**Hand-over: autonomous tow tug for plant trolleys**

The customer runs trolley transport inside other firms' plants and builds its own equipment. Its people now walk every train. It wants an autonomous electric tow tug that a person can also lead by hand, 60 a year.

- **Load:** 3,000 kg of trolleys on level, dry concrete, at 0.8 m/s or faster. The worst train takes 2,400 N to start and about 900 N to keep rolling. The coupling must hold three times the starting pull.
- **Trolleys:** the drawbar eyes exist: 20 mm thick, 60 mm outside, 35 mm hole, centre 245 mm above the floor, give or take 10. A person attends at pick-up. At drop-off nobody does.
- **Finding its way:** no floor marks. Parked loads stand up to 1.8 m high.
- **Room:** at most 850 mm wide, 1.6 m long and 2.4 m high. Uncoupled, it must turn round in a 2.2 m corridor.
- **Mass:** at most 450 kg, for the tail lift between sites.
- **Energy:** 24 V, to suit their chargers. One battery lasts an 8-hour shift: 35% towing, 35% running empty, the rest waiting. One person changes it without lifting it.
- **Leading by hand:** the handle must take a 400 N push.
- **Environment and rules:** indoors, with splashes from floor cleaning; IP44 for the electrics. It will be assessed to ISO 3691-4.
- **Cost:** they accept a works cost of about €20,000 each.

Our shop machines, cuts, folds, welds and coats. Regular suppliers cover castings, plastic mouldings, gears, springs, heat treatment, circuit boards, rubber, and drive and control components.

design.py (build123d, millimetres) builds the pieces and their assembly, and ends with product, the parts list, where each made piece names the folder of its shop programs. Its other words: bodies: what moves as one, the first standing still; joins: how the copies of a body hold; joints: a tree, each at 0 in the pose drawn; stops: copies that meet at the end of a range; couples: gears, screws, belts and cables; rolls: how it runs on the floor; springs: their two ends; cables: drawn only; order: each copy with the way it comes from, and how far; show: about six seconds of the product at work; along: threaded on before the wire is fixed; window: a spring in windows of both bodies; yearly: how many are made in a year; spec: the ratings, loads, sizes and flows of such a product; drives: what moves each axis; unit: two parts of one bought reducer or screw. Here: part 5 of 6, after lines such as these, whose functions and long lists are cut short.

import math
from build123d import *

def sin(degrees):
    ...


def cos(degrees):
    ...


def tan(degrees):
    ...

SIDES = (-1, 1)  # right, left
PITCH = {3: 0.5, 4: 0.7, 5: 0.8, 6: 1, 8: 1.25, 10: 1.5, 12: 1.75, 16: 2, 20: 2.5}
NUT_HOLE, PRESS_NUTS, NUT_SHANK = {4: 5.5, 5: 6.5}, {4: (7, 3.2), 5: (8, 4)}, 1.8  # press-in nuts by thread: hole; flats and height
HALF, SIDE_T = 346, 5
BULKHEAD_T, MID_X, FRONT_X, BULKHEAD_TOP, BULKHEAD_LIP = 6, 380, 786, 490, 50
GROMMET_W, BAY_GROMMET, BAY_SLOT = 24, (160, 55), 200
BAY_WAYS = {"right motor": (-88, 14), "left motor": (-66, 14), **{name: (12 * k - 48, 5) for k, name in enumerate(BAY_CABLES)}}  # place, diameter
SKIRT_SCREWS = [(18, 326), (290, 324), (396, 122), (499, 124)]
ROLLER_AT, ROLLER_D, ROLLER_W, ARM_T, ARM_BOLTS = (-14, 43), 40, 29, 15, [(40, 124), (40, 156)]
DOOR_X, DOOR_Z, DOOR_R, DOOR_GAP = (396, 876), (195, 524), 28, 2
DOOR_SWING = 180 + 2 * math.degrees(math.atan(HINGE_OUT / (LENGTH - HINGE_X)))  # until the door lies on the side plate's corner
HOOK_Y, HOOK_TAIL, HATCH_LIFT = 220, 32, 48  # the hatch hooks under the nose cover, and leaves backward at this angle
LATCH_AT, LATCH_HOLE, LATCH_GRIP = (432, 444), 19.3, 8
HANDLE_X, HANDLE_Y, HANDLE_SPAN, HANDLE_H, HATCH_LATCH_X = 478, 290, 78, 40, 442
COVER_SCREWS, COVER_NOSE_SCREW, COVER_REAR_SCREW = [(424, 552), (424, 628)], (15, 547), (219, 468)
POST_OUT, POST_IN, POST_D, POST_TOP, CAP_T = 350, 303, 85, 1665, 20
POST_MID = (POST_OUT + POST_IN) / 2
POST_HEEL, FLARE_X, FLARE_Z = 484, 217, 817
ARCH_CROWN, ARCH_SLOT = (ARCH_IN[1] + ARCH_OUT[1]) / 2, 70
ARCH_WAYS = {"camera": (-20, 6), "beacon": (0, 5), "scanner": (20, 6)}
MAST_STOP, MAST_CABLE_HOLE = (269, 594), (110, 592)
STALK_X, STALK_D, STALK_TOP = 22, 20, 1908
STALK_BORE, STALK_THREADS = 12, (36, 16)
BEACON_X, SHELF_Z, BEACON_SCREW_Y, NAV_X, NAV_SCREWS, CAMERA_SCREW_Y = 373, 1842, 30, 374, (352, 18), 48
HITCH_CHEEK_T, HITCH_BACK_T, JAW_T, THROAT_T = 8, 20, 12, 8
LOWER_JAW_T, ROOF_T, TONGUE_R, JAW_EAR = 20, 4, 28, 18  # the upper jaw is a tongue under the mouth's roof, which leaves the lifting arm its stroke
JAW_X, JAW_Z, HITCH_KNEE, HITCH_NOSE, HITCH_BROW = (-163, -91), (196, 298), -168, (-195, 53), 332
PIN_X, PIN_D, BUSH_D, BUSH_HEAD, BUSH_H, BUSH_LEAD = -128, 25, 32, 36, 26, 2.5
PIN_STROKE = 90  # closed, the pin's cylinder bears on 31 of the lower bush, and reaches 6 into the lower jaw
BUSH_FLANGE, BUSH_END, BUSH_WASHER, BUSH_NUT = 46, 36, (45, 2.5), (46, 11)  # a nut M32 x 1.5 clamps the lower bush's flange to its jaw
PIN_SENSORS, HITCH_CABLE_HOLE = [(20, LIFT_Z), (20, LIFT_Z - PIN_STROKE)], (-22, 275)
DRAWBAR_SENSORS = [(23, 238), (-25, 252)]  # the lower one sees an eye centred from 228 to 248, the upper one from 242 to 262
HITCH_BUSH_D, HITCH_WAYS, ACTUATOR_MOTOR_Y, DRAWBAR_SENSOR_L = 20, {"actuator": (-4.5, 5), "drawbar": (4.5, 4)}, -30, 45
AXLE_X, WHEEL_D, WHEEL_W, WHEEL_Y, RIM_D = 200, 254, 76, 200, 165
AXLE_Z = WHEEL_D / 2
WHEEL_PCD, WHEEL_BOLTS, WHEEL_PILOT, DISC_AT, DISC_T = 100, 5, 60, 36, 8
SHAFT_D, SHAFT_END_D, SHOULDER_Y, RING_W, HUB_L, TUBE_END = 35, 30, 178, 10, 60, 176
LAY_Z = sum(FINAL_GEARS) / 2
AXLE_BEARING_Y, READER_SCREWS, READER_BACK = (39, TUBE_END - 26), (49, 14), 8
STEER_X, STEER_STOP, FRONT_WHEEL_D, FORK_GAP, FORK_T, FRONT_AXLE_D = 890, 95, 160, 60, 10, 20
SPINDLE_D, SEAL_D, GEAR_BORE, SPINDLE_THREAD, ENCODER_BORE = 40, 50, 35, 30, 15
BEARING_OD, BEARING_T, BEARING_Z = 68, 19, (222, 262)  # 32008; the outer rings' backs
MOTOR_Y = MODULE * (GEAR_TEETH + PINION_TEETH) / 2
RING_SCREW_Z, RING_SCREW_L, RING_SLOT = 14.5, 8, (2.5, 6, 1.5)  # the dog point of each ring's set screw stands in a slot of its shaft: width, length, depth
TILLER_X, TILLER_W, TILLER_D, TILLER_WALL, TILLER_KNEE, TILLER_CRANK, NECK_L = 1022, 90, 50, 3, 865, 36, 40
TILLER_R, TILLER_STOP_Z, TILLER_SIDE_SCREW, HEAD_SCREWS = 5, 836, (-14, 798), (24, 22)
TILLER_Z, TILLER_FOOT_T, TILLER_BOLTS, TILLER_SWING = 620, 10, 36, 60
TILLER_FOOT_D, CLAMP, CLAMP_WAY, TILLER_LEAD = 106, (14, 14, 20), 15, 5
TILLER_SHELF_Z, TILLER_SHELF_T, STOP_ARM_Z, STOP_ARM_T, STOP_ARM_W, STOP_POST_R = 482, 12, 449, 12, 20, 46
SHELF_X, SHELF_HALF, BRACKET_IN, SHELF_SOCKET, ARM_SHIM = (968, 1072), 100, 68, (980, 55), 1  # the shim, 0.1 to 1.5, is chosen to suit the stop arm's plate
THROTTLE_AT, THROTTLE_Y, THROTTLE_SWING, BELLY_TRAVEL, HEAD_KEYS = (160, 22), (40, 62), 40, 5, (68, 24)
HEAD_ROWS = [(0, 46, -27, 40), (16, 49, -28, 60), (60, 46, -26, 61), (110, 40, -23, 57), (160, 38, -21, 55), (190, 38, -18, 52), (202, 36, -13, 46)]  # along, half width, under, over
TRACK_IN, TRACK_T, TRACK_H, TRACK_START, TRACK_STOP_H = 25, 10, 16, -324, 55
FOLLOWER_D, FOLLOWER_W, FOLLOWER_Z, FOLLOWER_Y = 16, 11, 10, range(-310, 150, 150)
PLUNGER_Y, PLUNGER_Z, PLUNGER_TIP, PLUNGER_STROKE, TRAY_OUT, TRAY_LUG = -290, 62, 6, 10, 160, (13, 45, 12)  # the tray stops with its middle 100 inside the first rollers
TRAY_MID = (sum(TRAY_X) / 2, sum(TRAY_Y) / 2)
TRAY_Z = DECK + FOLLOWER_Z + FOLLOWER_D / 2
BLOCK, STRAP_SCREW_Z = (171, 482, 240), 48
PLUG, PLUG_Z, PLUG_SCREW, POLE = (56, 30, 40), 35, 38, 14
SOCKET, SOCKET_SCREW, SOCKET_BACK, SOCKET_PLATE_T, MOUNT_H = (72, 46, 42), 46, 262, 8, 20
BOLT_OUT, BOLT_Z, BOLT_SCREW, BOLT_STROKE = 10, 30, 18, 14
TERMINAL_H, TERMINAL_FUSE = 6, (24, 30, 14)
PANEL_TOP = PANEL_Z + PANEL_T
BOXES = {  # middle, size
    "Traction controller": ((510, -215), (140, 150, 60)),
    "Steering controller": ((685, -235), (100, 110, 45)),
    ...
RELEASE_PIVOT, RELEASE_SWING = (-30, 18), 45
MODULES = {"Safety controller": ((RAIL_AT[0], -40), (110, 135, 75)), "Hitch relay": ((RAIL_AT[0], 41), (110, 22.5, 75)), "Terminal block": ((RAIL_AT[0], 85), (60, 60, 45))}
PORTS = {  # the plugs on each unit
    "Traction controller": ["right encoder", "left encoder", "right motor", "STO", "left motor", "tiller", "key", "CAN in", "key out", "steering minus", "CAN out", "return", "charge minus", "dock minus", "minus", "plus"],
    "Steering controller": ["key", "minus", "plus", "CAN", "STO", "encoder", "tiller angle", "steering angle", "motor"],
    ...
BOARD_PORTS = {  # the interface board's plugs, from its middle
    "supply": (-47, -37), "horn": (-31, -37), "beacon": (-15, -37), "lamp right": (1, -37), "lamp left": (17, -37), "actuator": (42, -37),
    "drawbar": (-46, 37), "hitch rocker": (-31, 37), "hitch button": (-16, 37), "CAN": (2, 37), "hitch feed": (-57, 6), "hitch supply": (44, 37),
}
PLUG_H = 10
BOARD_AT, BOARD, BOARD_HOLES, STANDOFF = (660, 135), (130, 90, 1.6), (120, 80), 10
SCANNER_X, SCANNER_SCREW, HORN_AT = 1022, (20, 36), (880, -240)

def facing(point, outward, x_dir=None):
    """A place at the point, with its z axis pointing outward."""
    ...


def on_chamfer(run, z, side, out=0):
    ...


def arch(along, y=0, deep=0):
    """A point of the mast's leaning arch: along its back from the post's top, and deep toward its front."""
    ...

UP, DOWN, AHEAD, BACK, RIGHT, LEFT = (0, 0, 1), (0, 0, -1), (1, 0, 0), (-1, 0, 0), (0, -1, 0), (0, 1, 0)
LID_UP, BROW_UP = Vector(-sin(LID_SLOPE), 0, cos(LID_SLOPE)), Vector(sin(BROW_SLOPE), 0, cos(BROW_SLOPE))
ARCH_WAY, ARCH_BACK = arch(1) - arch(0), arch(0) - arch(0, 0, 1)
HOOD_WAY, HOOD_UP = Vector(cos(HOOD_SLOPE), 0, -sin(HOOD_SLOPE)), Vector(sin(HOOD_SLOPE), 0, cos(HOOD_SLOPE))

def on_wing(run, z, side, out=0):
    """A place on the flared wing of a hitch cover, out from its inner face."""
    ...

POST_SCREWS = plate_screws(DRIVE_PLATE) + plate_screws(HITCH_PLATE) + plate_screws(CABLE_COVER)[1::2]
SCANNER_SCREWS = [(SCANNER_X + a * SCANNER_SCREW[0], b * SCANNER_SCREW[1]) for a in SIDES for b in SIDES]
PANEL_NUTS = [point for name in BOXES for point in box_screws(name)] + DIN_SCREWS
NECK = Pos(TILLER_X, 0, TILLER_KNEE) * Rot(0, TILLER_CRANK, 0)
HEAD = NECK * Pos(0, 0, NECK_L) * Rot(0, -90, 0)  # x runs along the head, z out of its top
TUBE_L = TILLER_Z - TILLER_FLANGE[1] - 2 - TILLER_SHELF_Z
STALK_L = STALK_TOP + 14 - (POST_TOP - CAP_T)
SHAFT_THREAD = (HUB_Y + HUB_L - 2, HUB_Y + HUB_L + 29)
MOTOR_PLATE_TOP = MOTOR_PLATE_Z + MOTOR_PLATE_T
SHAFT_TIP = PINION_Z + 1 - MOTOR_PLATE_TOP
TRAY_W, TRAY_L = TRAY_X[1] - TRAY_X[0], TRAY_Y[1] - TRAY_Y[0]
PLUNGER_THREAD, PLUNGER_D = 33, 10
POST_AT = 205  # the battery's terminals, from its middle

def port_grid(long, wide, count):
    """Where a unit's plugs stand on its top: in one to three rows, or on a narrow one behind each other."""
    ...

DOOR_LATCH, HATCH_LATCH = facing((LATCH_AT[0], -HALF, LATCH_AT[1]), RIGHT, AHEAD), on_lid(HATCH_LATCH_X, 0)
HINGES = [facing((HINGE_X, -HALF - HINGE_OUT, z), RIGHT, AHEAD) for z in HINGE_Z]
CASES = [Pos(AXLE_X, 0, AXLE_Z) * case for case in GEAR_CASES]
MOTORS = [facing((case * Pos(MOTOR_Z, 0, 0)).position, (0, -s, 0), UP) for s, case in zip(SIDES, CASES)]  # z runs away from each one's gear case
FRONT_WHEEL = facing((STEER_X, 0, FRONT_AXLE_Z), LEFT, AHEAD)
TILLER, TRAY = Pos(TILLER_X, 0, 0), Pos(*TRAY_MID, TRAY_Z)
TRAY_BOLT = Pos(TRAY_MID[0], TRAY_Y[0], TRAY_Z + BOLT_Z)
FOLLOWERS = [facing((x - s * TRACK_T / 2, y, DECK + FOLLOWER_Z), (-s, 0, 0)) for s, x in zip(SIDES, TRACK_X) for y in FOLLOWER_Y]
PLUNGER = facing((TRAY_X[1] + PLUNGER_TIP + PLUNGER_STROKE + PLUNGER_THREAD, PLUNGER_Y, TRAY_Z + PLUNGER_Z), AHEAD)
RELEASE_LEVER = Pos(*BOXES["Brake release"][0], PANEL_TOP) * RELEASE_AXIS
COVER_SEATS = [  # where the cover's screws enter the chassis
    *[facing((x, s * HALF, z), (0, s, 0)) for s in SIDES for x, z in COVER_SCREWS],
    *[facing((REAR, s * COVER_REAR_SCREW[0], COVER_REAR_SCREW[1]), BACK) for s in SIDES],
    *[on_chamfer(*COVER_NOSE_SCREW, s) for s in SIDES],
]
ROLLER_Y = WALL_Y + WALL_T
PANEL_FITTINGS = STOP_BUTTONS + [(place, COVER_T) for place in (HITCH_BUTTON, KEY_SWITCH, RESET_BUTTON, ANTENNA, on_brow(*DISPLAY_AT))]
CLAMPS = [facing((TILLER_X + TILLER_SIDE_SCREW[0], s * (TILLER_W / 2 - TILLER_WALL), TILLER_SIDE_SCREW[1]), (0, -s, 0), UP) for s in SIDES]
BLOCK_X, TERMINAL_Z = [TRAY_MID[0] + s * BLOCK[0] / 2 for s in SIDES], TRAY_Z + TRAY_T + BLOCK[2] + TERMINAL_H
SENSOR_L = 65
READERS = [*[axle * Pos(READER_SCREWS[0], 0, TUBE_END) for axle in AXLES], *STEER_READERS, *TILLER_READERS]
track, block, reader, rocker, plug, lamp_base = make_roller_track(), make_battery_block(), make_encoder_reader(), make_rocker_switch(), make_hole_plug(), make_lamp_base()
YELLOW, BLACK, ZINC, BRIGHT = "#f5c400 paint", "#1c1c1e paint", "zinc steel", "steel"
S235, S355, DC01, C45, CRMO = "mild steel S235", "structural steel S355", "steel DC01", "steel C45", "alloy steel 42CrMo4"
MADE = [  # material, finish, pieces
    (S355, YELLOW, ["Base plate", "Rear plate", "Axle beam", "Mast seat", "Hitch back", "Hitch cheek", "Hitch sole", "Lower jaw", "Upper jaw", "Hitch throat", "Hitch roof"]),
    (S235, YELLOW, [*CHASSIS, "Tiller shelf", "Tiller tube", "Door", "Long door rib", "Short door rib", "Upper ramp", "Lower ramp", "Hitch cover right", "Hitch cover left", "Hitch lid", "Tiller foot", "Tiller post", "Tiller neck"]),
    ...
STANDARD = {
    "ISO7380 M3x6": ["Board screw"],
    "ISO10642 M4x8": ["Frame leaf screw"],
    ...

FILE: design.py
def thread(male, d, start, end, pitch=None):
    """A thread between two points, or between two heights on the z axis."""
    start, end = ([0, 0, p] if isinstance(p, (int, float)) else list(p) for p in (start, end))
    return {"male": male, "d": d, "pitch": pitch or PITCH[d], "from": start, "to": end}


def tapped(d, depth, *places):
    return [thread(False, d, place.position, (place * Pos(0, 0, -depth)).position) for place in places]


def bought(name, material, finish, grams, *threads):
    return {"bought": name, "material": material, "finish": finish, "grams": grams, **({"threads": list(threads)} if threads else {})}


TRANSAXLE = "24 V twin-motor transaxle: for each wheel a 750 W brushless motor 2850 rpm, a 40:1 gearbox, a 4 N m spring-applied brake with hand release, and an encoder"
GEAR_MOTOR = "24 V 250 W brushless gear motor 2000 rpm with encoder, planetary gearbox 50:1, 40 N m"
ACTUATOR = "24 V 30 W linear actuator, 500 N, 20 mm/s, stroke 90, self-locking lead screw, limit switches, hand override, suppressed"
TILLER_HEAD = "tiller head with loop grips, spring-centred throttle, belly button and horn keys, CAN"
DRIVE_WHEEL, FRONT_ROLLER = "drive wheel 254 x 76, rubber tyre on a steel rim, five holes on 100", "polyurethane wheel 160 x 50 on a cast-iron centre, two ball bearings of bore 20, 650 kg"
STOP, LATCH, HINGE = "emergency stop button 22 mm with legend ring, 40 mm head, twist release, 2 NC", "quarter-turn cam latch with wing handle, grip 8", "screw-on butt hinge 51 x 42, countersunk"
TAPER, LAMP, BEACON = "taper roller bearing 32008, 40 x 68 x 19", "amber LED signal lamp 24 V 3 W, M20 pole mount", "amber LED flashing beacon 24 V 8 W"
SAFETY_SCANNER, NAV_SCANNER = "safety laser scanner 24 V 4 W, 275 degrees", "navigation laser scanner 24 V 5 W, 360 degrees"
SPRING_BOLT = "spring bolt 10 mm, stroke 14, with a rest position"
CAM_FOLLOWER, INDEX_PLUNGER = "sealed cam follower 16 x 11, stud M6 x 10 with hexagon socket", "index plunger M20x1.5, pin 10, travel 10, no rest position"
RELEASE = "over-centre hand lever for two Bowden cables, with a monitoring switch"
DOCK_CONTACTS = "charging contact plate for a driverless vehicle, 24 V 100 A, two poles and a pilot, with gasket"
CONTACTOR_TYPE, BUFFER = "safety contactor 150 A with mirror contact, 24 V coil with suppressor", "rubber buffer mount 20 x 20 M6, stud 18 mm and tapped hole"
PANEL_THREAD, PLASTIC, STEEL, ALLOY = thread(True, 22, 0, -13, 1.5), "black plastic", "steel", "aluminium"
BOUGHT = {
    "Transaxle housing": bought(TRANSAXLE, ALLOY, ALLOY, 7500, *tapped(3, 10, *[facing((READER_SCREWS[0], s * TUBE_END, e * READER_SCREWS[1]), (0, s, 0)) for s in SIDES for e in SIDES])),
    "Half shaft": bought(TRANSAXLE, STEEL, BRIGHT, 1480, thread(True, 20, *SHAFT_THREAD[::-1])),
    "Final gear": bought(TRANSAXLE, STEEL, BRIGHT, 1800),
    "Layshaft": bought(TRANSAXLE, STEEL, BRIGHT, 1600),
    "Axle bearing outer ring": bought(TRANSAXLE, STEEL, BRIGHT, 170),
    "Axle bearing inner ring": bought(TRANSAXLE, STEEL, BRIGHT, 120),
    "Axle seal": bought(TRANSAXLE, "rubber NBR", "black rubber", 40),
    "Traction motor case": bought(TRANSAXLE, ALLOY, BLACK, 950),
    "Traction stator": bought(TRANSAXLE, STEEL, "copper", 2050),
    "Traction rotor": bought(TRANSAXLE, STEEL, BRIGHT, 1300),
    "Motor bearing": bought(TRANSAXLE, STEEL, BRIGHT, 65),
    "Brake body": bought(TRANSAXLE, STEEL, ZINC, 900),
    "Brake disc": bought(TRANSAXLE, STEEL, BRIGHT, 80),
    "Motor encoder": bought(TRANSAXLE, "ABS", PLASTIC, 60),
    "Drive wheel rim": bought(DRIVE_WHEEL, STEEL, BLACK, 3300),
    "Drive tyre": bought(DRIVE_WHEEL, "rubber", "black rubber", 2500),
    "Hub key": bought("parallel key DIN 6885 form A, 8 x 7 x 40", STEEL, BRIGHT, 17),
    "Gear key": bought("parallel key DIN 6885 form A, 10 x 8 x 36", STEEL, BRIGHT, 21),
    "Pinion key": bought("parallel key DIN 6885 form A, 6 x 6 x 20", STEEL, BRIGHT, 5),
    "Wheel encoder ring": bought("magnetic encoder ring 64 x 30 x 10", STEEL, BRIGHT, 190),
    "Steering encoder ring": bought("absolute magnetic encoder ring 42, bore 15", ALLOY, ALLOY, 45, *tapped(4, 6, facing((13.5, 0, RING_SCREW_Z), AHEAD))),
    "Tiller encoder ring": bought("absolute magnetic encoder ring 54, bore 30", ALLOY, ALLOY, 60, *tapped(4, 6, facing((21, 0, RING_SCREW_Z), AHEAD))),
    "Ring set screw": bought("set screw with dog point M4 x 8, ISO 4028", STEEL, ZINC, 0.5, thread(True, 4, 0, 2 - RING_SCREW_L)),
    "Encoder reader": bought("magnetic encoder read head 24 V", "PA6", PLASTIC, 25),
    "Steering motor case": bought(GEAR_MOTOR, ALLOY, BLACK, 4300),
    "Steering motor shaft": bought(GEAR_MOTOR, STEEL, BRIGHT, 290, thread(False, 6, SHAFT_TIP, SHAFT_TIP + 16)),
    "Pinion washer": bought("shaft end washer 6.6 x 28 x 3", STEEL, ZINC, 14),
    "Steering bearing outer ring": bought(TAPER, STEEL, BRIGHT, 89),
    "Steering bearing inner ring": bought(TAPER, STEEL, BRIGHT, 181),
    "Spindle seal": bought("rotary shaft seal 50 x 72 x 8, type A, nbr", "rubber NBR", "black rubber", 37),
    "Spindle nut": bought("self-locking slotted nut M30 x 1.5, 45 x 9", STEEL, BRIGHT, 55, thread(False, SPINDLE_THREAD, 0, 9, 1.5)),  # not a clamp: it sets the taper bearings' preload, and locks itself there
    "Front wheel bearings": bought(FRONT_ROLLER, STEEL, BRIGHT, 246),
    "Front wheel centre": bought(FRONT_ROLLER, "cast iron", "grey paint", 1999),
    "Front tyre": bought(FRONT_ROLLER, "TPU", "#3a3a3a plastic", 283),
    "Roller screw": bought("shoulder screw 12 x 30, M10, ISO 7379, 12.9", STEEL, "blackened steel", 49, thread(True, 10, 0, -16)),
    "Actuator housing": bought(ACTUATOR, ALLOY, ALLOY, 730),
    "Actuator rod": bought(ACTUATOR, "stainless steel 304", "stainless steel", 165),
    "Actuator pin": bought("shoulder screw 8 x 20, M6, ISO 7379, 12.9", STEEL, "blackened steel", 15, thread(True, 6, 0, -11)),
    "Bush washer": bought("support washer 32 x 45 x 2.5, steel, DIN 988", STEEL, BRIGHT, 15),
    "Bush nut": bought("self-locking slotted nut M32 x 1.5, 46 x 11", STEEL, ZINC, 68, thread(False, BUSH_D, 0, BUSH_NUT[1], 1.5)),
    "Hitch sensor": bought("inductive safety sensor M12 x 1, 24 V, two OSSD outputs, range 4 mm", "stainless steel 304", "stainless steel", 35, thread(True, 12, 0, -SENSOR_L, 1)),
    "Drawbar sensor": bought("diffuse photoelectric sensor M12 x 1, 24 V, PNP, range set to 30 mm", "stainless steel 304", "stainless steel", 25, thread(True, 12, 0, DRAWBAR_SENSOR_L, 1)),
    "Sensor nut": bought("thin nut M12 x 1, 17 across flats", "stainless steel 304", "stainless steel", 4, thread(False, 12, 0, 4, 1)),
    "Tiller bush": bought("flanged plain bush 30 x 34 x 26, flange 42, plastic", "acetal (POM)", "grey plastic", 9),
    "Guide bush": bought("wrapped composite bush 20 x 23 x 15", "mild steel strip with sintered bronze and PTFE lining", "tin-plated steel", 11.4),
    "Pilot bush": bought("wrapped composite bush 15 x 17 x 15", "mild steel strip with sintered bronze and PTFE lining", "tin-plated steel", 5.7),
    "Tiller shim": bought("shim ring 30 x 42 x 1, steel, DIN 988", STEEL, BRIGHT, 5),
    "Tiller socket": bought("M8 feed-through socket, 4 poles, body M12 x 1", "brass", "nickel", 18, thread(True, 12, 0, -TILLER_SHELF_T - 2, 1)),
    "Tiller wiper": bought("snap-in wiper grommet 98 x 90, 2 mm panel", "rubber", "black rubber", 15),
    "Cover screw": bought("button head screw with collar M5 x 10, ISO 7380-2", STEEL, ZINC, 3, thread(True, 5, 0, -10)),
    **{name: bought("self-adhesive shim washer 8 x 16 x 2", "PA6", PLASTIC, 0.3) for name in ("Cover shim", "Hood shim")},
    "Arch cover": bought("snap-in blanking plate for a cut-out 120 x 50", "PA6", PLASTIC, 22),
    "Tiller circlip": bought("shaft circlip DIN 471, 30 x 1.5", "spring steel", "blackened steel", 3) | {"flexible": True},
    "Cable clamp": bought("cable clamp 5 mm with an M6 insert", "PA6", PLASTIC, 6, thread(False, 6, 0, 9)),
    "Tiller head": bought(TILLER_HEAD, "PA6-GF30", "#141416 plastic", 1500, *tapped(6, 12, *[facing((HEAD_SCREWS[0] - NECK_L, s * HEAD_SCREWS[1], TILLER_WALL - TILLER_D / 2), DOWN) for s in SIDES])),
    "Throttle": bought(TILLER_HEAD, "PA6-GF30", "#f0d000 plastic", 110),
    "Belly button": bought(TILLER_HEAD, "PA6-GF30", "#d0202a plastic", 70),
    "Hinge door leaf": bought(HINGE, "zinc", YELLOW, 45),
    "Hinge frame leaf": bought(HINGE, "zinc", YELLOW, 45),
    "Latch housing": bought(LATCH, "zinc", PLASTIC, 15, thread(True, 19, 0, -7.8, 1)),
    "Latch handle": bought(LATCH, "PA6-GF30", PLASTIC, 22, thread(False, 5, -LATCH_GRIP - 3, -LATCH_GRIP + 7)),
    "Latch cam": bought("ramped latch cam 42 x 3, 8 mm square", STEEL, ZINC, 21),
    "Latch nut": bought("thin nut M19 x 1, 22 across flats", STEEL, ZINC, 3, thread(False, 19, 0, 2.5, 1)),
    "Hatch handle": bought("bow handle 78 x 45, M6 inserts", "PA6-GF30", PLASTIC, 25, *tapped(6, 12, *[facing((s * HANDLE_SPAN / 2, 0, 0), DOWN) for s in SIDES])),
    "Hole plug": bought("hole plug 20 mm, domed head 24, panel 0.8 to 3.2", "PA6", PLASTIC, 1),
    "Bay grommet": bought("split cable grommet 200 x 24, fourteen ways, snap-in", "rubber", "black rubber", 42),
    "Arch grommet": bought("split cable grommet 70 x 24, three ways, snap-in", "rubber", "black rubber", 16),
    "Post grommet": bought("split cable grommet 70 x 24, five ways, snap-in", "rubber", "black rubber", 16),
    "Hitch grommet": bought("split cable bush 20 x 20, two ways", "rubber", "black rubber", 7),

    "Door nut": bought("press-in nut M4 with a knurled shank", STEEL, BRIGHT, 1, thread(False, 4, PRESS_NUTS[4][1], -NUT_SHANK)),
    **{name: bought("press-in nut M5 with a knurled shank", STEEL, BRIGHT, 1.3, thread(False, 5, PRESS_NUTS[5][1], -NUT_SHANK)) for name in ("Hood nut", "Control plate nut", "Hitch lid nut", "Panel nut", "Hatch nut", "Arch nut")},
    "Stop button body": bought(STOP, "PA6", "light grey plastic", 35, PANEL_THREAD),
    "Stop button head": bought(STOP, "PC", "#d0202a plastic", 15),
    "Hitch button": bought("push button 22 mm, 24 V, 1 NO", "PA6", PLASTIC, 25, PANEL_THREAD),
    "Reset button": bought("push button 22 mm, flush, 24 V, 1 NO", "PA6", "light grey plastic", 25, PANEL_THREAD),
    "Key switch": bought("key switch 22 mm, 24 V 10 A, off, manual, automatic", "zinc", PLASTIC, 60, PANEL_THREAD),
    "Antenna": bought("puck antenna 2.4 and 5 GHz, M22 stud", "ASA", PLASTIC, 60, PANEL_THREAD),
    "Display": bought("3.5 inch display with four keys, 24 V 4 W, CAN, IP65, 22 mm hole mount", "PC", "dark grey plastic", 220, PANEL_THREAD),
    "Fixing ring": bought("fixing ring M22 x 1.5", "PA6", PLASTIC, 2, thread(False, 22, 0, 5, 1.5)),
    "Rocker switch": bought("sealed rocker switch 34 x 18, snap-in, 24 V, two poles, sprung to centre off", "PA6", PLASTIC, 18),
    "Lamp base": bought(LAMP, "PC", PLASTIC, 90, thread(False, STALK_D, 0, 18, 1.5)),
    "Lamp lens": bought(LAMP, "PC", "#f08a10 plastic", 25),
    "Stalk nut": bought("slotted lock nut M20 x 1.5, 30 x 14", "stainless steel 304", "blackened steel", 40, thread(False, STALK_D, 0, 14, 1.5)),
    "Beacon base": bought(BEACON, "PC", PLASTIC, 160, *tapped(5, 10, *[facing((0, s * BEACON_SCREW_Y, 0), DOWN) for s in SIDES])),
    "Beacon lens": bought(BEACON, "PC", "#e86a08 plastic", 60),
    "Horn": bought("electronic horn 24 V 6 W, M6 stud", STEEL, BLACK, 180, thread(True, 6, 0, -8)),
    "Safety scanner": bought(SAFETY_SCANNER, ALLOY, "#f0d000 paint", 600, *tapped(5, 10, *[facing((x - SCANNER_X, y, 0), DOWN) for x, y in SCANNER_SCREWS])),
    "Safety scanner window": bought(SAFETY_SCANNER, "PC", PLASTIC, 70),
    "Navigation scanner": bought(NAV_SCANNER, ALLOY, BLACK, 220, *tapped(5, 8, *[facing((NAV_SCREWS[0] - NAV_X, s * NAV_SCREWS[1], 0), DOWN) for s in SIDES])),
    "Navigation scanner window": bought(NAV_SCANNER, "PC", "#4a3010 plastic", 40),
    "Obstacle camera": bought("3D time-of-flight camera 24 V 8 W, Ethernet", ALLOY, BLACK, 420, *tapped(5, 8, *[Pos(s * CAMERA_SCREW_Y, 0, 0) for s in SIDES])),
    "Battery block": bought("LiFePO4 traction battery 12.8 V 200 Ah, with 200 A protection board (BMS) and thermistors, for use in series", "ABS", "dark grey plastic", 22000, *tapped(8, 12, *[Pos(0, s * POST_AT, BLOCK[2] + TERMINAL_H) for s in SIDES])),
    "Terminal fuse": bought("battery terminal fuse 150 A, M8", "PA6-GF30", "red plastic", 60, thread(True, 8, 0, -10)),
    "Tray handle": bought("weld-on bow handle 78 x 40, 12 mm bar", S235, BLACK, 120),
    "Battery plug": bought("blind-mate battery connector 24 V 160 A, two shrouded female contacts, tapered nose", "PA6-GF30", "grey plastic", 180),
    "Battery socket": bought("blind-mate battery socket 24 V 160 A, two recessed pins in a funnel", "PA6-GF30", "grey plastic", 260),
    "Charge socket": bought("charging socket 24 V 30 A with pilot contact and sprung lid, IP54", "PA6-GF30", PLASTIC, 110),
    "Contact carrier": bought(DOCK_CONTACTS, "PA6-GF30", PLASTIC, 340),
    "Contact strip": bought(DOCK_CONTACTS, "brass", "brass", 95),
    "Tray roller stud": bought(CAM_FOLLOWER, STEEL, BRIGHT, 7, thread(True, 6, 0, -TRACK_T)),
    "Tray roller": bought(CAM_FOLLOWER, STEEL, BRIGHT, 12),
    "Plunger body": bought(INDEX_PLUNGER, STEEL, ZINC, 61, thread(True, 20, -1, -PLUNGER_THREAD, 1.5)),
    "Plunger pin": bought(INDEX_PLUNGER, STEEL, PLASTIC, 61),
    "Spring bolt housing": bought(SPRING_BOLT, STEEL, ZINC, 130),
    "Spring bolt": bought(SPRING_BOLT, STEEL, ZINC, 60),
    **{name: bought(BUFFER, "rubber", "black rubber", 22, thread(True, 6, 0, -18), thread(False, 6, MOUNT_H, 14)) for name in ("Panel mount", "Socket mount")},
    "Traction controller": bought("dual brushless traction controller 24 V 2 x 80 A, key input with precharge, two-channel STO, CAN", ALLOY, ALLOY, 1700),
    "Steering controller": bought("brushless steering controller 24 V 40 A, key input with precharge, two-channel STO, CAN", ALLOY, ALLOY, 650),
    **{name: bought(CONTACTOR_TYPE, "PA6-GF30", PLASTIC, 430) for name in ("Main contactor", "Second contactor", "Charge contactor")},
    "Brake release": bought(RELEASE, ALLOY, BLACK, 250),
    "Release lever": bought(RELEASE, STEEL, "red paint", 110),
    "Main fuse": bought("fuse holder with 125 A strip fuse, 100 A and 30 A charging fuses, 30 A steering fuse and 10 A control fuse", "PA6-GF30", PLASTIC, 140),
    "DC converter": bought("isolated DC converter 24 V to 24 V, 200 W", ALLOY, ALLOY, 480),
    "Navigation computer": bought("fanless navigation computer 24 V 25 W, Ethernet, CAN", ALLOY, "dark grey paint", 1300),
    "Radio": bought("industrial wireless client 24 V 5 W", ALLOY, "dark grey paint", 260),
    "Safety controller": bought("safety controller 24 V 8 W with speed and angle monitors, delayed outputs and two 2 A brake outputs, DIN rail", "PC", "#f0d000 plastic", 640),
    "Hitch relay": bought("safety relay 24 V, two force-guided 6 A contacts in series, mirror contact, 22.5 wide, DIN rail", "PC", "#f0d000 plastic", 170),
    "Terminal block": bought("fused distribution block 24 V 10 A, DIN rail", "PA6", "grey plastic", 150),
    "DIN rail": bought("DIN rail 35 x 7.5, EN 60715, 230 long", STEEL, ZINC, 80),
    "Board standoff": bought("brass hexagon standoff M3 x 10 with a stud of 6", "brass", "brass", 2, thread(True, 3, 0, -6), thread(False, 3, STANDOFF, 4)),
}
pieces = {name: {"folder": name.lower().replace(" ", "_").replace("-", "_"), "material": material, "finish": finish} for material, finish, names in MADE for name in names}
pieces |= {name: {"bought": size, "finish": ZINC} for size, names in STANDARD.items() for name in names} | BOUGHT
pieces["Door leaf screw"]["finish"] = pieces["Frame leaf screw"]["finish"] = YELLOW
pieces["Hatch screw"]["finish"] = pieces["Arch screw"]["finish"] = "blackened steel"
pieces["Lamp stalk"]["threads"] = [thread(True, STALK_D, 0, STALK_THREADS[0], 1.5), thread(True, STALK_D, STALK_L, STALK_L - STALK_THREADS[1], 1.5)]
pieces["Post cap"]["threads"] = [thread(False, STALK_D, (STALK_X, 0, 0), (STALK_X, 0, -CAP_T), 1.5)]
pieces["Pin bush"]["threads"] = [thread(True, BUSH_D, -BUSH_END, -LOWER_JAW_T - 2, 1.5)]
pieces["Hitch back"]["threads"] = [thread(False, 12, (0, y, z), (-HITCH_BACK_T, y, z), 1) for y, z in PIN_SENSORS]
pieces["Hitch throat"]["threads"] = [thread(False, 12, (0, y, z), (THROAT_T, y, z), 1) for y, z in DRAWBAR_SENSORS]
pieces["Front bulkhead"]["threads"] = [thread(False, 20, *[(x, PLUNGER_Y, TRAY_Z + PLUNGER_Z) for x in (FRONT_X + BULKHEAD_T, FRONT_X)], 1.5)]
pieces["Tiller shelf"]["threads"] = [thread(False, 12, *[(SHELF_SOCKET[0], s * SHELF_SOCKET[1], z) for z in (TILLER_SHELF_T, 0)], 1) for s in SIDES]


def one(*names, k=1):
    """The same copy of several pieces."""
    return [f"{name}-{k}" for name in names]


def run(name, first, last):
    """Several copies of one piece."""
    return [f"{name}-{k}" for k in range(first, last + 1)]


def pair(name):
    return run(name, 1, 2)


def join(how, copy, *others):
    return [[copy, other, how] for other in others]


HANDS = list(zip(SIDES, (1, 2), ("right", "left")))  # side, copy, word

bodies = {  # buttons, rockers and the key move inside their own units, and have no joint
    "chassis": ["Base plate-1"],
    **{f"{word} wheel": [*run("Axle bearing inner ring", 2 * k - 1, 2 * k), *one("Half shaft", "Final gear", "Wheel encoder ring", "Hub key", "Wheel hub", "Hub washer", "Hub nut", "Drive wheel rim", "Drive tyre", k=k), *run("Wheel bolt", 5 * k - 4, 5 * k)] for _, k, word in HANDS},
    **{f"{word} layshaft": one("Layshaft", k=k) for _, k, word in HANDS},
    **{f"{word} rotor": one("Traction rotor", "Brake disc", k=k) for _, k, word in HANDS},
    "fork": [*one("Steering spindle", "Fork crown", "Front axle", "Front axle washer", "Front axle nut", "Front wheel bearings", "Gear key", "Steering gear", "Spindle nut", "Steering encoder ring", "Ring set screw"), *pair("Fork leg"), *pair("Steering bearing inner ring")],
    "front wheel": one("Front wheel centre", "Front tyre"),
    "steering pinion": one("Steering motor shaft", "Pinion key", "Steering pinion", "Pinion washer", "Thread-locked pinion screw"),
    "coupling pin": [*one("Coupling pin", "Lifting arm", "Thread-locked pin screw", "Guide rod", "Guide rod screw", "Actuator rod"), "Actuator pin-2"],
    "tiller": [
        *one("Tiller shaft", "Turning dowel", "Tiller stop arm", "Tiller shim", "Tiller circlip", "Tiller encoder ring", "Tiller foot", "Tiller post", "Tiller neck", "Tiller head"), "Ring set screw-2",
        *pair("Tiller bolt"), *pair("Tiller side screw"), *pair("Cable clamp"), *pair("Head screw"), *one("Stop button body", "Stop button head", "Fixing ring", k=6),
    ],
    "throttle": ["Throttle-1"],
    "belly button": ["Belly button-1"],
    "door": [*one("Door", "Latch housing", "Latch nut"), *pair("Long door rib"), *pair("Short door rib"), *pair("Hinge door leaf"), *run("Door leaf screw", 1, 4), *run("Door nut", 1, 4)],
    "door latch": one("Latch handle", "Latch cam", "Cam screw"),
    "hatch": ["Hatch-1", *one("Latch housing", "Latch nut", k=2), *run("Hatch hook", 1, 4), *pair("Hatch handle"), *run("Handle screw", 1, 4), *pair("Hatch screw"), *pair("Hatch nut")],
    "hatch latch": one("Latch handle", "Latch cam", "Cam screw", k=2),
    "battery": [*one("Battery tray", "Tray lug", "Battery strap", "Battery plug", "Spring bolt housing", "Terminal fuse"), *pair("Tray handle"), *run("Battery packer", 1, 4), *pair("Spring bolt screw"), *pair("Battery block"), *pair("Strap screw"), *pair("Plug screw")],
    "spring bolt": ["Spring bolt-1"],
    "tray stop": ["Plunger pin-1"],
    "brake release": ["Release lever-1"],
    **{f"tray roller {k}": [f"Tray roller-{k}"] for k in range(1, len(FOLLOWERS) + 1)},
    **{f"{word} roller": [f"Anti-tip roller-{k}"] for _, k, word in HANDS},
}

joins = [  # every screw without a lock nut is also held by thread lock, which no join names
    *join("weld", "Base plate-1", *one("Mid bulkhead", "Front bulkhead", "Nose plate", "Door frame", "Socket plate"), *pair("Steering stop"), *pair("Roller track"), *pair("Tray guide")),
    *join("weld", "Nose plate-1", *pair("Shelf bracket")),
    *join("weld", "Tiller shelf-1", "Tiller tube-1"),
    *join("weld", "Hatch dam-1", "Rear cover-1", "Hatch ledge-1"),
    *join("weld", "Nose cover-1", "Gutter-1"),
    *join("weld", "Side plate right-1", "Door frame-1"),
    *join("weld", "Side plate left-1", "Front bulkhead-1"),
    *join("weld", "Bumper deck-1", "Bumper band-1"),
    *join("weld", "Door-1", *pair("Long door rib"), *pair("Short door rib")),
    *join("weld", "Hood top-1", *pair("Hood side")),
    *join("weld", "Hood face-1", "Hood top-1", *pair("Hood side")),
    *join("weld", "Canopy stand-1", "Canopy-1", "Arch back-1"),
    *join("weld", "Hitch throat-1", "Lower jaw-1", "Upper jaw-1"),
    *join("weld", "Hitch sole-1", "Hitch back-1"),
    *join("weld", "Hitch roof-1", "Upper jaw-1", "Upper ramp-1"),
    *join("weld", "Fork crown-1", "Steering spindle-1", *pair("Fork leg")),
    *join("weld", "Tiller post-1", "Tiller foot-1", "Tiller neck-1"),
    *join("weld", "Hatch-1", *run("Hatch hook", 1, 4)),
    *join("weld", "Battery tray-1", "Tray lug-1", *pair("Tray handle")),
    *join("press", "Door-1", *run("Door nut", 1, 4)),
    *join("press", "Post outer right-1", *run("Control plate nut", 1, len(POST_SCREWS))),
    *join("press", "Upper ramp-1", *pair("Hitch lid nut")),
    *join("press", "Hatch-1", *pair("Hatch nut")),
    *join("press", "Arch back-1", *pair("Arch nut")),
    *join("press", "Electrical panel-1", *run("Panel nut", 1, len(PANEL_NUTS))),
    *join("press", "Hitch grommet-1", "Hitch back-1"),
    *join("glue", "Hatch seal-1", "Hatch ledge-1"),
    *join("glue", "Door seal-1", "Door frame-1"),
    *join("glue", "Rear cover-1", *run("Cover shim", 1, 6)),
    *join("glue", "Battery tray-1", *run("Battery packer", 1, 4)),
    *join("press", "Steering housing-1", *pair("Steering bearing outer ring"), *pair("Spindle seal")),
    *join("press", "Tiller tube-1", *pair("Tiller bush")),
    *join("press", "Lower jaw-1", "Pin bush-1", "Guide bush-1"),
    *join("press", "Upper jaw-1", "Upper pin bush-1", "Guide bush-2"),
    *join("press", "Motor plate-1", "Pilot bush-1"),
    *join("press", "Tiller shaft-1", "Turning dowel-1"),
    *join("press", "Tiller shelf-1", "Standing dowel-1"),
    *join("snap", "Tiller circlip-1", "Tiller shaft-1"),
    *join("snap", "Tiller wiper-1", "Nose cover-1"),
    *join("snap", "Arch cover-1", "Post inner right-1", "Post inner left-1"),
    *join("snap", "Rocker switch-1", "Drive control plate-1"),
    *join("snap", "Rocker switch-2", "Hitch control plate-1"),
    *join("snap", "Bay grommet-1", "Splash cover-1"),
    *join("snap", "Arch grommet-1", "Arch front-1"),
    *join("snap", "DIN rail-1", *one(*MODULES)),
]
for _, k, word in HANDS:
    side, guard, outer, inner, cover = one(f"Side plate {word}", f"Slot guard {word}", f"Post outer {word}", f"Post inner {word}", f"Cover side {word}")
    joins += join("weld", side, *one("Base plate", "Rear plate", "Mid bulkhead", "Nose plate"), f"Mast seat-{k}", guard) + join("weld", guard, "Nose plate-1")
    joins += join("weld", f"Wheel wall-{k}", *one("Rear plate", "Mid bulkhead"), *one("Axle beam", "Mast seat", k=k))
    joins += join("weld", f"Axle beam-{k}", *one("Rear plate", "Mid bulkhead")) + join("weld", f"Guard gusset-{k}", guard, "Nose plate-1")
    joins += join("weld", cover, *one("Rear cover", "Nose cover", "Hatch ledge"))
    for plate in (outer, inner):
        joins += join("weld", plate, *one("Mast foot", "Post back", "Post front", "Post cap", k=k), *one("Arch back", "Arch front"))
    joins += join("weld", f"Head cheek-{k}", *one("Arch front", "Beacon shelf")) + join("press", f"Head cheek-{k}", *run("Hood nut", 3 * k - 2, 3 * k))
    joins += join("weld", f"Hitch cheek-{k}", *one("Hitch back", "Hitch sole", "Lower jaw", "Upper jaw", "Hitch throat", "Hitch roof"))
    joins += join("snap", f"Hole plug-{k}", f"Skirt {word}-1") + join("snap", f"Post grommet-{k}", inner)
    joins += join("glue", cover, f"Cover shim-{6 + k}") + join("glue", f"Head cheek-{k}", *run("Hood shim", 3 * k - 2, 3 * k))


def joint(name, kind, on, at, axis, moves=None, **more):
    return {"name": name, "type": kind, "on": on, "moves": moves or name, "at": list(at), "axis": list(axis), **more}


def way(place, direction=UP):
    """A direction of a place, in the tug's frame."""
    return tuple((place * Pos(*direction)).position - place.position)


HATCH_WAY = (-cos(HATCH_LIFT), 0, sin(HATCH_LIFT))

joints = [
    *[joint(f"{word} wheel", "hinge", "chassis", (AXLE_X, s * WHEEL_Y, AXLE_Z), LEFT) for s, _, word in HANDS],
    *[joint(f"{word} layshaft", "hinge", "chassis", (CASES[k - 1] * Pos(LAY_Z, 0, 90)).position, LEFT) for _, k, word in HANDS],
    *[joint(f"{word} rotor", "hinge", "chassis", MOTORS[k - 1].position, LEFT) for _, k, word in HANDS],
    joint("steering", "hinge", "chassis", (STEER_X, 0, BEARING_Z[0]), UP, "fork", range=[-90, 90]),
    joint("front wheel", "hinge", "fork", FRONT_WHEEL.position, LEFT),
    joint("steering pinion", "hinge", "chassis", (STEER_X, MOTOR_Y, MOTOR_PLATE_TOP), UP),
    joint("coupling pin", "slide", "chassis", (PIN_X, 0, JAW_Z[1]), UP, range=[-PIN_STROKE, 0]),
    joint("tiller", "hinge", "chassis", (TILLER_X, 0, TILLER_SHELF_Z + TUBE_L / 2), UP, range=[-TILLER_SWING, TILLER_SWING], holds_by="hand"),  # by wire, the steering follows it at 1.5 times its angle
    joint("throttle", "hinge", "tiller", (HEAD * Pos(THROTTLE_AT[0], 0, THROTTLE_AT[1])).position, LEFT, range=[-THROTTLE_SWING, THROTTLE_SWING], holds_by=["Throttle-1", "Tiller head-1"]),
    joint("belly button", "slide", "tiller", (HEAD * Pos(HEAD_ROWS[-1][0], 0, 18)).position, way(HEAD, BACK), range=[0, BELLY_TRAVEL], holds_by=["Belly button-1", "Tiller head-1"]),
    joint("door latch", "hinge", "door", DOOR_LATCH.position, LEFT, range=[0, 90], holds_by=["Latch handle-1", "Latch housing-1"]),
    joint("door", "hinge", "chassis", HINGES[0].position, UP, range=[0, DOOR_SWING], after={"door latch": 90}, holds_by="hand"),
    joint("hatch latch", "hinge", "hatch", HATCH_LATCH.position, LID_UP, range=[0, 90], holds_by=["Latch handle-2", "Latch housing-2"]),
    joint("hatch", "slide", "chassis", HATCH_LATCH.position, HATCH_WAY, range=[0, 150], after={"hatch latch": 90}, lifts_off=True, comes_out=True),
    joint("spring bolt", "slide", "battery", (TRAY_BOLT * Pos(0, -BOLT_OUT, 0)).position, UP, range=[0, BOLT_STROKE], holds_by=["Spring bolt-1", "Spring bolt housing-1"]),
    joint("tray stop", "slide", "chassis", PLUNGER.position, AHEAD, range=[0, PLUNGER_STROKE], holds_by=["Plunger pin-1", "Plunger body-1"]),
    joint("battery", "slide", "chassis", TRAY.position, RIGHT, range=[0, TRAY_L + 100], after={"door latch": 90, "door": DOOR_SWING, "spring bolt": BOLT_STROKE, "tray stop": PLUNGER_STROKE}, lifts_off=True, comes_out=True),  # its 56 kg roll onto a changing trolley
    *[joint(f"tray roller {k}", "hinge", "chassis", (place * Pos(0, 0, FOLLOWER_W / 2)).position, AHEAD) for k, place in enumerate(FOLLOWERS, 1)],
    joint("brake release", "hinge", "chassis", RELEASE_LEVER.position, AHEAD, range=[0, RELEASE_SWING], holds_by=["Release lever-1", "Brake release-1"]),  # the yokes that it pulls move inside the brakes
    *[joint(f"{word} roller", "hinge", "chassis", (ROLLER_AT[0], s * (ROLLER_Y - ROLLER_W / 2), ROLLER_AT[1]), LEFT) for s, _, word in HANDS],
]


def put(direction, travel, *copies):
    return {"put": list(copies), "from": list(direction), "travel": travel}


def led(copies, *moves, **more):
    """Put in by several straight moves, given from its place outward."""
    return {"put": copies if isinstance(copies, list) else [copies], "path": [list(move) for move in moves], **more}


def group(name, first, *steps):
    return {"group": name, "steps": [{"put": first if isinstance(first, list) else [first]}, *steps]}


def both(travel, name, each=1):
    """The right copies from the right, and the left ones from the left."""
    return [put((0, s, 0), travel, *run(name, each * (k - 1) + 1, each * k)) for s, k, _ in HANDS]


def handed(travel, name):
    return [put((0, s, 0), travel, f"{name} {word}-1") for s, _, word in HANDS]


def fitting(number, *copies):
    """A 22 mm fitting from the front of its panel, and its ring from behind."""
    outward = way(PANEL_FITTINGS[number - 1][0])
    return [put(outward, 40, *copies), put(-Vector(outward), 28, f"Fixing ring-{number}")]


def stop_button(k):
    return fitting(k, *one("Stop button body", "Stop button head", k=k))


def latch(k, place):
    outward = Vector(way(place))
    return [put(outward, 30, *one("Latch housing", "Latch handle", k=k)), put(-outward, 20, f"Latch nut-{k}")]


def cam(k, place):
    return [put(way(place, DOWN), 20, copy) for copy in one("Latch cam", "Cam screw", k=k)]


def reader(k):
    return [put(way(READERS[k - 1]), 30, f"Encoder reader-{k}"), put(way(READERS[k - 1]), 20, *run("Reader screw", 2 * k - 1, 2 * k))]


def on_nose(name, first):
    return [put(way(on_chamfer(0, 0, s)), 20, f"{name}-{first + k - 1}") for s, k, _ in HANDS]


# Each weldment is tapped and coated before anything is screwed to it, and each cable is laid as its ends go in; the order leaves these out
weld_chassis = [
    {"put": ["Base plate-1"]},
    put(DOWN, 30, *pair("Steering stop")),
    put(UP, 30, *pair("Roller track"), *pair("Tray guide"), "Socket plate-1"),
    put(BACK, 50, "Mid bulkhead-1"),
    put(UP, 50, "Front bulkhead-1"),
    put(BACK, 100, *pair("Wheel wall")),
    put(BACK, 400, *pair("Axle beam")),
    put(BACK, 50, "Rear plate-1"),
    put(UP, 50, "Door frame-1"),
    put(AHEAD, 150, "Nose plate-1"),
    *handed(50, "Side plate"),
    put(UP, 50, *pair("Mast seat")),
    put(UP, 100, *pair("Shelf bracket")),
    *handed(60, "Slot guard"),
    put(UP, 40, *pair("Guard gusset")),
]
fit_traction = [
    group(
        "transaxle", [copy for name, piece in BOUGHT.items() if piece["bought"] == TRANSAXLE for copy in run(name, 1, 1 if "housing" in name else 4 if "bearing" in name else 2)],
        *both(110, "Wheel encoder ring"), *reader(1), *reader(2), put(AHEAD, 20, *pair("Hub key")),
    ),
    put(DOWN, 400, "@transaxle"),
    put(DOWN, 150, *run("Axle bolt", 1, 4)),
    *[put(UP, 200, f"Ballast plate-{k}") for k in (1, 2)],
    *both(30, "Ballast bolt", 2),
    *[group(f"{word} roller arm", f"Roller arm-{k}", *[put((0, -s, 0), 45, copy) for copy in one("Anti-tip roller", "Roller screw", k=k)]) for s, k, word in HANDS],
    *[put(DOWN, 160, f"@{word} roller arm") for _, _, word in HANDS],
    *[put((0, -s, 0), 30, *run("Roller arm bolt", 2 * k - 1, 2 * k)) for s, k, _ in HANDS],
    *both(200, "Wheel hub"),
    *both(120, "Hub washer"),
    *both(120, "Hub nut"),
    *[put((0, s, 0), 200, *one("Drive wheel rim", "Drive tyre", k=k)) for s, k, _ in HANDS],
    *both(130, "Wheel bolt", WHEEL_BOLTS),
]
fit_steering = [
    group("steering head", "Steering housing-1", put(DOWN, 50, "Steering bearing outer ring-1"), put(UP, 50, "Steering bearing outer ring-2"), put(DOWN, 50, "Steering bearing inner ring-1"), put(DOWN, 20, "Spindle seal-1")),
    put(UP, 400, "@steering head"),
    put(UP, 30, *run("Housing bolt", 1, 4)),
    group(
        "fork", "Fork crown-1", put(UP, 20, "Steering spindle-1"), put(DOWN, 20, *pair("Fork leg")),  # the legs are welded over a spacer as wide as the wheel's hub
        put(DOWN, 120, *one("Front wheel bearings", "Front wheel centre", "Front tyre")),
        put(RIGHT, 120, "Front axle-1"), put(LEFT, 40, "Front axle washer-1"), put(LEFT, 40, "Front axle nut-1"),
    ),
    put(DOWN, 250, "@fork"),
    put(UP, 130, "Steering bearing inner ring-2"),
    put(UP, 110, "Spindle seal-2"),
    put(AHEAD, 10, "Gear key-1"),
    put(UP, 300, "Steering gear-1"),
    put(UP, 70, "Spindle nut-1"),
    put(UP, 50, *run("Motor pillar", 1, 4)),
    group("motor plate", "Motor plate-1", put(UP, 20, "Pilot bush-1")),
    put(UP, 50, "@motor plate"),
    put(UP, 180, *run("Pillar bolt", 1, 4)),
    group("steering motor", one("Steering motor case", "Steering motor shaft"), put(AHEAD, 10, "Pinion key-1"), put(DOWN, 40, "Steering pinion-1"), put(DOWN, 10, "Pinion washer-1"), put(DOWN, 20, "Thread-locked pinion screw-1")),
    put(UP, 250, "@steering motor"),
    put(UP, 30, *run("Steering motor screw", 1, 4)),
    put(UP, 40, "Steering encoder ring-1"),
    put(AHEAD, 10, "Ring set screw-1"),
    *reader(3),
    *reader(4),
    put(UP, 160, "Gear guard-1"),
    *both(20, "Gear guard screw", 2),
]
fit_hitch = [
    put(BACK, 20, *pair("Rear skirt")),
    put(BACK, 20, *run("Rear skirt screw", 1, 4)),
    group("upper ramp", "Upper ramp-1", put(AHEAD, 10, *pair("Hitch lid nut"))),
    group("lifting arm", "Lifting arm-1", put(DOWN, 20, "Guide rod-1"), put(UP, 30, "Guide rod screw-1")),
    group(
        "hitch", "Hitch back-1", put(BACK, 30, "Hitch sole-1"), *both(80, "Hitch cheek"), put(UP, 240, "Lower jaw-1"), put(UP, 220, "Hitch throat-1"), put(UP, 130, "Upper jaw-1"), put(UP, 120, "Hitch roof-1"), put(BACK, 30, "@upper ramp"),
        led("Pin bush-1", (0, 0, BUSH_END + 1), (-100, 0, 0)), put(DOWN, 100, "Bush washer-1"), put(DOWN, 100, "Bush nut-1"), led("Wear plate-1", (0, 0, 28), (-100, 0, 0)), put(UP, 220, *run("Wear plate screw", 1, 4)),
        led("Upper pin bush-1", (0, 0, -JAW_T - 1), (-100, 0, 0)), put(DOWN, 110, "Guide bush-1"), put(UP, 130, "Guide bush-2"),
        put(UP, 140, "Coupling pin-1"), put(BACK, 100, "Drawbar sensor-1"), put(AHEAD, 45, "Sensor nut-3"), put(AHEAD, 60, *pair("Hitch sensor")), put(BACK, 22, *pair("Sensor nut")), put(AHEAD, 30, "Hitch grommet-1"),
        put(UP, 320, *one("Actuator housing", "Actuator rod")), put(RIGHT, 90, "Actuator pin-1"), put(BACK, 100, "Drawbar sensor-2"), put(AHEAD, 45, "Sensor nut-4"), put(UP, 240, "@lifting arm"), put(UP, 30, "Thread-locked pin screw-1"), put(RIGHT, 90, "Actuator pin-2"),
        put(BACK, 50, "Lower ramp-1"), put(BACK, 20, *pair("Ramp screw")), *handed(80, "Hitch cover"), *both(20, "Hitch cover screw", 3),
        *[put(way(on_wing(0, 0, s)), 20, f"Wing screw-{k}") for s, k, _ in HANDS], put(BACK, 220, "Hitch lid-1"), put(BACK, 20, *pair("Hitch lid screw")),
    ),
    put(BACK, 100, "@hitch"),
    put(AHEAD, 30, *run("Hitch bolt", 1, 4)),
]
fit_nose = [
    put(DOWN, 60, *one("Safety scanner", "Safety scanner window")),
    put(UP, 25, *run("Scanner screw", 1, 4)),
    put(UP, 20, "Horn-1"),
    put(LEFT, 50, "Charge socket-1"),
    put(LEFT, 20, *pair("Charge socket screw")),
    put(LEFT, 50, "Contact carrier-1", *run("Contact strip", 1, 3)),
    put(LEFT, 20, *run("Contact carrier screw", 1, 4)),
]
fit_tiller_shaft = [
    group("tiller shaft", "Tiller shaft-1", put(DOWN, 30, "Turning dowel-1")),
    group(
        "tiller bearing", "Tiller shelf-1", put(UP, 30, "Tiller tube-1"), put(DOWN, 40, "Tiller bush-1"), put(UP, 40, "Tiller bush-2"), put(UP, 30, *pair("Tiller socket")), put(UP, 30, "Standing dowel-1"),
        put(UP, 30, "Centring spring-1"), put(UP, 190, "@tiller shaft"), put(DOWN, 45, "Tiller encoder ring-1"), put(AHEAD, 20, "Ring set screw-2"), *reader(5), *reader(6),
        *[put(DOWN, 25, copy) for copy in one("Tiller stop arm", "Tiller shim", "Tiller circlip")], put(DOWN, 50, *pair("Tiller stop post")), put(DOWN, 60, *pair("Tiller stop bolt")),
    ),
    put(UP, 150, "@tiller bearing"),
    put(UP, 30, *run("Shelf bolt", 1, 4)),
]
fit_deck = [
    put(DOWN, 100, *run("Bumper spacer", 1, 4)),
    group("bumper", "Bumper deck-1", put(AHEAD, 100, "Bumper band-1")),
    put(DOWN, 120, "@bumper"),
    put(DOWN, 120, *run("Bumper bolt", 1, 4)),
    *[put(way(place), 30, *one("Tray roller stud", "Tray roller", k=k)) for k, place in enumerate(FOLLOWERS, 1)],
    group("tray stop", one("Plunger body", "Plunger pin"), put(BACK, 40, "Plunger nut-1")),
    put(AHEAD, 30, "@tray stop"),
    put(RIGHT, 30, *pair("Socket mount")),
    put(RIGHT, 30, "Battery socket-1"),
    put(RIGHT, 25, *pair("Socket screw")),
]
fit_panel = [
    put(UP, 100, "Splash cover-1"),
    put(UP, 20, *run("Splash cover screw", 1, 4)),
    put(UP, 20, "Bay grommet-1"),
    put(UP, 20, *run("Panel mount", 1, 4)),
    group(
        "panel", "Electrical panel-1", put(DOWN, 10, *run("Panel nut", 1, len(PANEL_NUTS))), put(UP, 30, *one(*BOXES, "Release lever", "DIN rail")), put(UP, 20, *run("Unit screw", 1, 2 * len(BOXES)), *pair("DIN rail screw")), put(UP, 20, *one(*MODULES)),
        put(UP, 20, *run("Board standoff", 1, 4)), put(UP, 20, "Interface board-1"), put(UP, 20, *run("Board screw", 1, 4)),
    ),
    put(UP, 150, "@panel"),
    put(UP, 20, *run("Panel screw", 1, 4)),
]
fit_mast = [
    group("hood", "Hood top-1", *both(20, "Hood side"), put(HOOD_WAY, 20, "Hood face-1"), put(UP, 20, *one("Navigation scanner", "Navigation scanner window")), put(DOWN, 20, *pair("Navigation screw")), put(-HOOD_WAY, 20, "Obstacle camera-1"), put(HOOD_WAY, 20, *pair("Camera screw"))),
    group("drive controls", "Drive control plate-1", *stop_button(3), put(RIGHT, 30, "Rocker switch-1")),
    group("hitch controls", "Hitch control plate-1", *fitting(7, "Hitch button-1"), put(RIGHT, 30, "Rocker switch-2")),
    group("control post", "Post outer right-1", put(LEFT, 10, *run("Control plate nut", 1, len(POST_SCREWS)))),
    group("arch back", "Arch back-1", put(-ARCH_BACK, 10, *pair("Arch nut"))),
    *[group(f"{word} stalk", f"Lamp stalk-{k}", put(DOWN, 40, f"Stalk nut-{k}")) for _, k, word in HANDS],
    *[group(f"{word} cheek", f"Head cheek-{k}", put((0, -s, 0), 10, *run("Hood nut", 3 * k - 2, 3 * k))) for s, k, word in HANDS],
    group(
        "mast", "Arch front-1", *[put(-ARCH_WAY, 60, f"Post inner {word}-1") for _, _, word in HANDS], put(DOWN, 20, *pair("Mast foot")), put(BACK, 20, *pair("Post back")), *both(60, "Post front"), *both(60, "Post cap"),
        put(ARCH_BACK, 20, "@arch back"), put(RIGHT, 60, "@control post"), put(LEFT, 60, "Post outer left-1"), *[put(-ARCH_BACK, 20, f"@{word} cheek") for _, _, word in HANDS],
        put(AHEAD, 100, "Beacon shelf-1"), put(ARCH_BACK, 20, "Canopy stand-1"), put(UP, 20, "Canopy-1"),
        led("Arch grommet-1", -ARCH_BACK * 15, (200, 0, 0)), *[put((0, -s, 0), 20, f"Post grommet-{k}") for s, k, _ in HANDS],
        put(DOWN, 40, *one("Beacon base", "Beacon lens")), put(UP, 15, *pair("Beacon screw")), *both(10, "Hood shim", 3), put(AHEAD, 250, "@hood"), *both(20, "Hood screw", 3),
        put(-ARCH_WAY, 20, "Arch cover-1"), put(ARCH_BACK, 20, *pair("Arch screw")), *[put(UP, 30, f"@{word} stalk") for _, _, word in HANDS], *[put(UP, 30, *one("Lamp base", "Lamp lens", k=k)) for k in (1, 2)],
        put(RIGHT, 40, "@drive controls"), put(RIGHT, 40, "@hitch controls"), put(RIGHT, 20, "Cable cover-1"), put(RIGHT, 20, *run("Control plate screw", 1, len(POST_SCREWS))), *stop_button(1), *stop_button(2),
    ),
    put(UP, 200, "@mast"),
    put(UP, 30, *run("Mast bolt", 1, 8)),
]
fit_covers = [
    *handed(160, "Skirt"),
    *both(20, "Skirt screw", len(SKIRT_SCREWS)),
    put(BACK, 20, *run("Skirt screw", 9, 10)),
    *on_nose("Skirt screw", 11),
    *both(20, "Hole plug"),
    group(
        "hatch", "Hatch-1", put(-BROW_UP, 10, *pair("Hatch nut")), put(-BROW_UP, 20, *pair("Hatch hook")), put(-LID_UP, 20, *run("Hatch hook", 3, 4)),
        put(BROW_UP, 20, *pair("Hatch screw")), put(LID_UP, 20, *pair("Hatch handle")), put(-LID_UP, 20, *run("Handle screw", 1, 4)), *latch(2, HATCH_LATCH),
    ),
    group("nose cover", "Nose cover-1", put(-BROW_UP, 20, "Gutter-1")),
    group(
        "cover", "Rear cover-1", put(-LID_UP, 20, "Hatch dam-1"), put(AHEAD, 60, "Hatch ledge-1"), *handed(150, "Cover side"), put(UP, 60, "@nose cover"), put(LID_UP, 20, "Hatch seal-1"),
        put(UP, 20, "Tiller wiper-1"), *[put(way(seat, DOWN), 10, f"Cover shim-{k}") for k, seat in enumerate(COVER_SEATS, 1)],
        *stop_button(4), *stop_button(5), *fitting(8, "Key switch-1"), *fitting(9, "Reset button-1"), *fitting(10, "Antenna-1"), *fitting(11, "Display-1"), put(HATCH_WAY, 100, "@hatch"), *cam(2, HATCH_LATCH),
    ),
    led("@cover", (0, 0, 260), (1200, 0, 0)),
    *both(20, "Cover screw", len(COVER_SCREWS)),
    put(BACK, 20, *run("Cover screw", 5, 6)),
    *on_nose("Cover screw", 7),
    group(
        "tiller", "Tiller foot-1", put(UP, 20, "Tiller post-1"), put(way(NECK), 20, "Tiller neck-1"),
        *[led(f"Cable clamp-{k}", (-TILLER_SIDE_SCREW[0], -s * 8, 0), (0, 0, TILLER_KNEE - TILLER_SIDE_SCREW[1]), Vector(way(NECK)) * 70) for s, k, _ in HANDS], *both(20, "Tiller side screw"),
    ),
    put(UP, 30, "@tiller"),
    put(UP, 30, *pair("Tiller bolt")),
    *stop_button(6),
    put(way(NECK), 50, *one("Tiller head", "Throttle", "Belly button")),
    put(way(NECK, AHEAD), 20, *pair("Head screw")),
    *on_nose("Service seal", 1),
    *on_nose("Service panel", 1),
    *[put(way(on_chamfer(0, 0, s)), 20, *run("Service panel screw", 6 * k - 5, 6 * k)) for s, k, _ in HANDS],
]
close_up = [
    group(
        "battery", "Battery tray-1", put(AHEAD, 20, "Tray lug-1"), put(RIGHT, 20, *pair("Tray handle")), put(LEFT, 20, "Battery plug-1"), put(LEFT, 20, *pair("Plug screw")),
        put(UP, 60, *run("Battery packer", 1, 4)), *[put(UP, 90, block) for block in pair("Battery block")], put(UP, 230, "Battery strap-1"), put(BACK, 20, "Strap screw-1"), put(AHEAD, 20, "Strap screw-2"), put(UP, 20, "Terminal fuse-1"),
    ),
    put(RIGHT, 650, "@battery") | {"aside": {"Plunger pin-1": [PLUNGER_STROKE, 0, 0]}},
    led(one("Spring bolt housing", "Spring bolt"), (0, 0, 10), (0, -80, 0)),
    put(RIGHT, 60, *pair("Spring bolt screw")),
    put(RIGHT, 20, "Door seal-1"),
    group(
        "door", "Door-1", put(LEFT, 10, *run("Door nut", 1, 4)), put(LEFT, 20, *pair("Long door rib"), *pair("Short door rib")), *[put(RIGHT, 20, *one("Hinge door leaf", "Hinge frame leaf", k=k)) for k in (1, 2)], put(RIGHT, 20, *run("Door leaf screw", 1, 4)), *latch(1, DOOR_LATCH), *cam(1, DOOR_LATCH),
    ),
    led("@door", (16 * cos(5), -16 * sin(5), 0), (0, -60, 0), turn={"at": [DOOR_X[0] + 8, -HALF + LATCH_GRIP, 0], "axis": list(DOWN), "angle": 5}),
    put(RIGHT, 20, *run("Frame leaf screw", 1, 4)),
]

def cable(d, *corners, colour="black", tiller=0, body="chassis"):
    """A cable round its corners, bent at four diameters; the first few corners may turn with the tiller."""
    corners = [Vector(corner) for corner in corners]
    legs = [after - before for before, after in zip(corners, corners[1:])]
    wants = [0, *(4 * d * tan(a.get_angle(b) / 2) for a, b in zip(legs, legs[1:])), 0]
    through = []
    for k, leg in enumerate(legs):
        share, heading = min(1, (leg.length - 1) / (wants[k] + wants[k + 1] + 1e-6)), leg.normalized()
        for at, point in ((k, corners[k] + heading * wants[k] * share), (k + 1, corners[k + 1] - heading * wants[k + 1] * share)):
            through.append(["tiller" if at < tiller else body, [round(v, 1) for v in point], [round(v, 3) for v in heading]])
    return {"d": d, "finish": f"{colour} rubber", "through": through}


def plug_at(unit, name):
    if unit == "Interface board":
        return Vector(BOARD_AT) + Vector(*BOARD_PORTS[name], PANEL_TOP + STANDOFF + BOARD[2])
    middle, (long, wide, high) = (BOXES | MODULES)[unit]
    return Vector(middle) + Vector(*port_grid(long, wide, len(PORTS[unit]))[PORTS[unit].index(name)], PANEL_TOP + high + PLUG_H)


def down_to(unit, name, lane):
    """From a lane over the panel down into a plug."""
    end = plug_at(unit, name)
    return [(end.X, end.Y, lane), end]


def jumper(d, first, second, lane, colour="black"):
    return cable(d, *down_to(*first, lane)[::-1], *down_to(*second, lane), colour=colour)


def from_behind(number, y=0):
    """The back of a 22 mm fitting, and a point behind it."""
    place = PANEL_FITTINGS[number - 1][0]
    return [(place * Pos(0, 0, -deep)).position + Vector(0, y, 0) for deep in (28, 60)]


def down_post(side, x, y, hole):
    """Down inside a post, out through the hole over its foot, and forward under the rear cover."""
    gate, z = MAST_CABLE_HOLE[0] + hole, MAST_CABLE_HOLE[1]
    return [(x, side * y, FLARE_Z), (gate, side * POST_MID, z + 60), (gate, side * POST_MID, z), (gate, side * (250 - hole), z), (300, side * (220 - hole), 620)]


def down_arch(name, deep, hole):
    """In through the arch's grommet, and down the left arm."""
    y = ARCH_WAYS[name][0]
    return [arch(ARCH_CROWN, y, 125), arch(ARCH_CROWN, y, deep), arch(ARCH_CROWN, 150, deep), arch(255, POST_MID, deep), arch(-38, POST_MID, deep), *down_post(1, arch(-38, 0, deep).X, POST_MID, hole)]


def out_of_bay(name, lane):
    """Up through the splash cover's grommet to a lane."""
    return [(BAY_GROMMET[0], BAY_GROMMET[1] + BAY_WAYS[name][0], z) for z in (470, lane)]


def down_tiller(side, start):
    """Down through a clamp and the shaft's bore, and in a loop up to a socket under the shelf."""
    clamp, y, (x, out) = (CLAMPS[SIDES.index(side)] * Pos(0, 0, CLAMP_WAY)).position, side * 4, SHELF_SOCKET
    return [(clamp.X, clamp.Y, start), (clamp.X, clamp.Y, 760), (TILLER_X, y, 700), (TILLER_X, y, 390), (x, side * out, 390), (x, side * out, TILLER_SHELF_Z - 10)]


def from_shelf(side):
    """On from the top of that socket."""
    x, y = SHELF_SOCKET
    return [(x, side * y, TILLER_SHELF_Z + 2 * TILLER_SHELF_T + 10), (x, side * y, 560), (850, side * 30, 635)]


def off_motor(k, r, along):
    """Straight up from the top of a traction motor, its brake or its encoder."""
    start = (MOTORS[k - 1] * Pos(r, 0, along)).position
    return [start, (start.X, start.Y, 390)]


def off_reader(place, out, high):
    """Out of the back of a reader, and up."""
    start, bend = ((place * Pos(READER_BACK + x, 0, 5)).position for x in (0, out))
    return [start, bend, (bend.X, bend.Y, high)]


def out_of_hitch(name, start, end):
    """Forward through the hitch's grommet, and up inside the drive bay."""
    y, z = HITCH_CABLE_HOLE[0], HITCH_CABLE_HOLE[1] + HITCH_WAYS[name][0]
    return [(start, y, z), (end, y, z), (end, y, 405)]


TRACTION, STEERING, CONTACTOR, SECOND, CHARGING, FUSE, CONVERTER, COMPUTER, RADIO, LEVER, SAFETY, RELAY, TERMINALS = PORTS
INTERFACE = "Interface board"
LUG_Z, FUSE_LUG_Z = TERMINAL_Z - 0.5, TERMINAL_Z + TERMINAL_FUSE[2] / 2
SOCKET_Y, SOCKET_TOP = SOCKET_BACK - 12, TRAY_Z + PLUG_Z + SOCKET[1] / 2
POLE_X = [TRAY_MID[0] + s * POLE for s in SIDES]
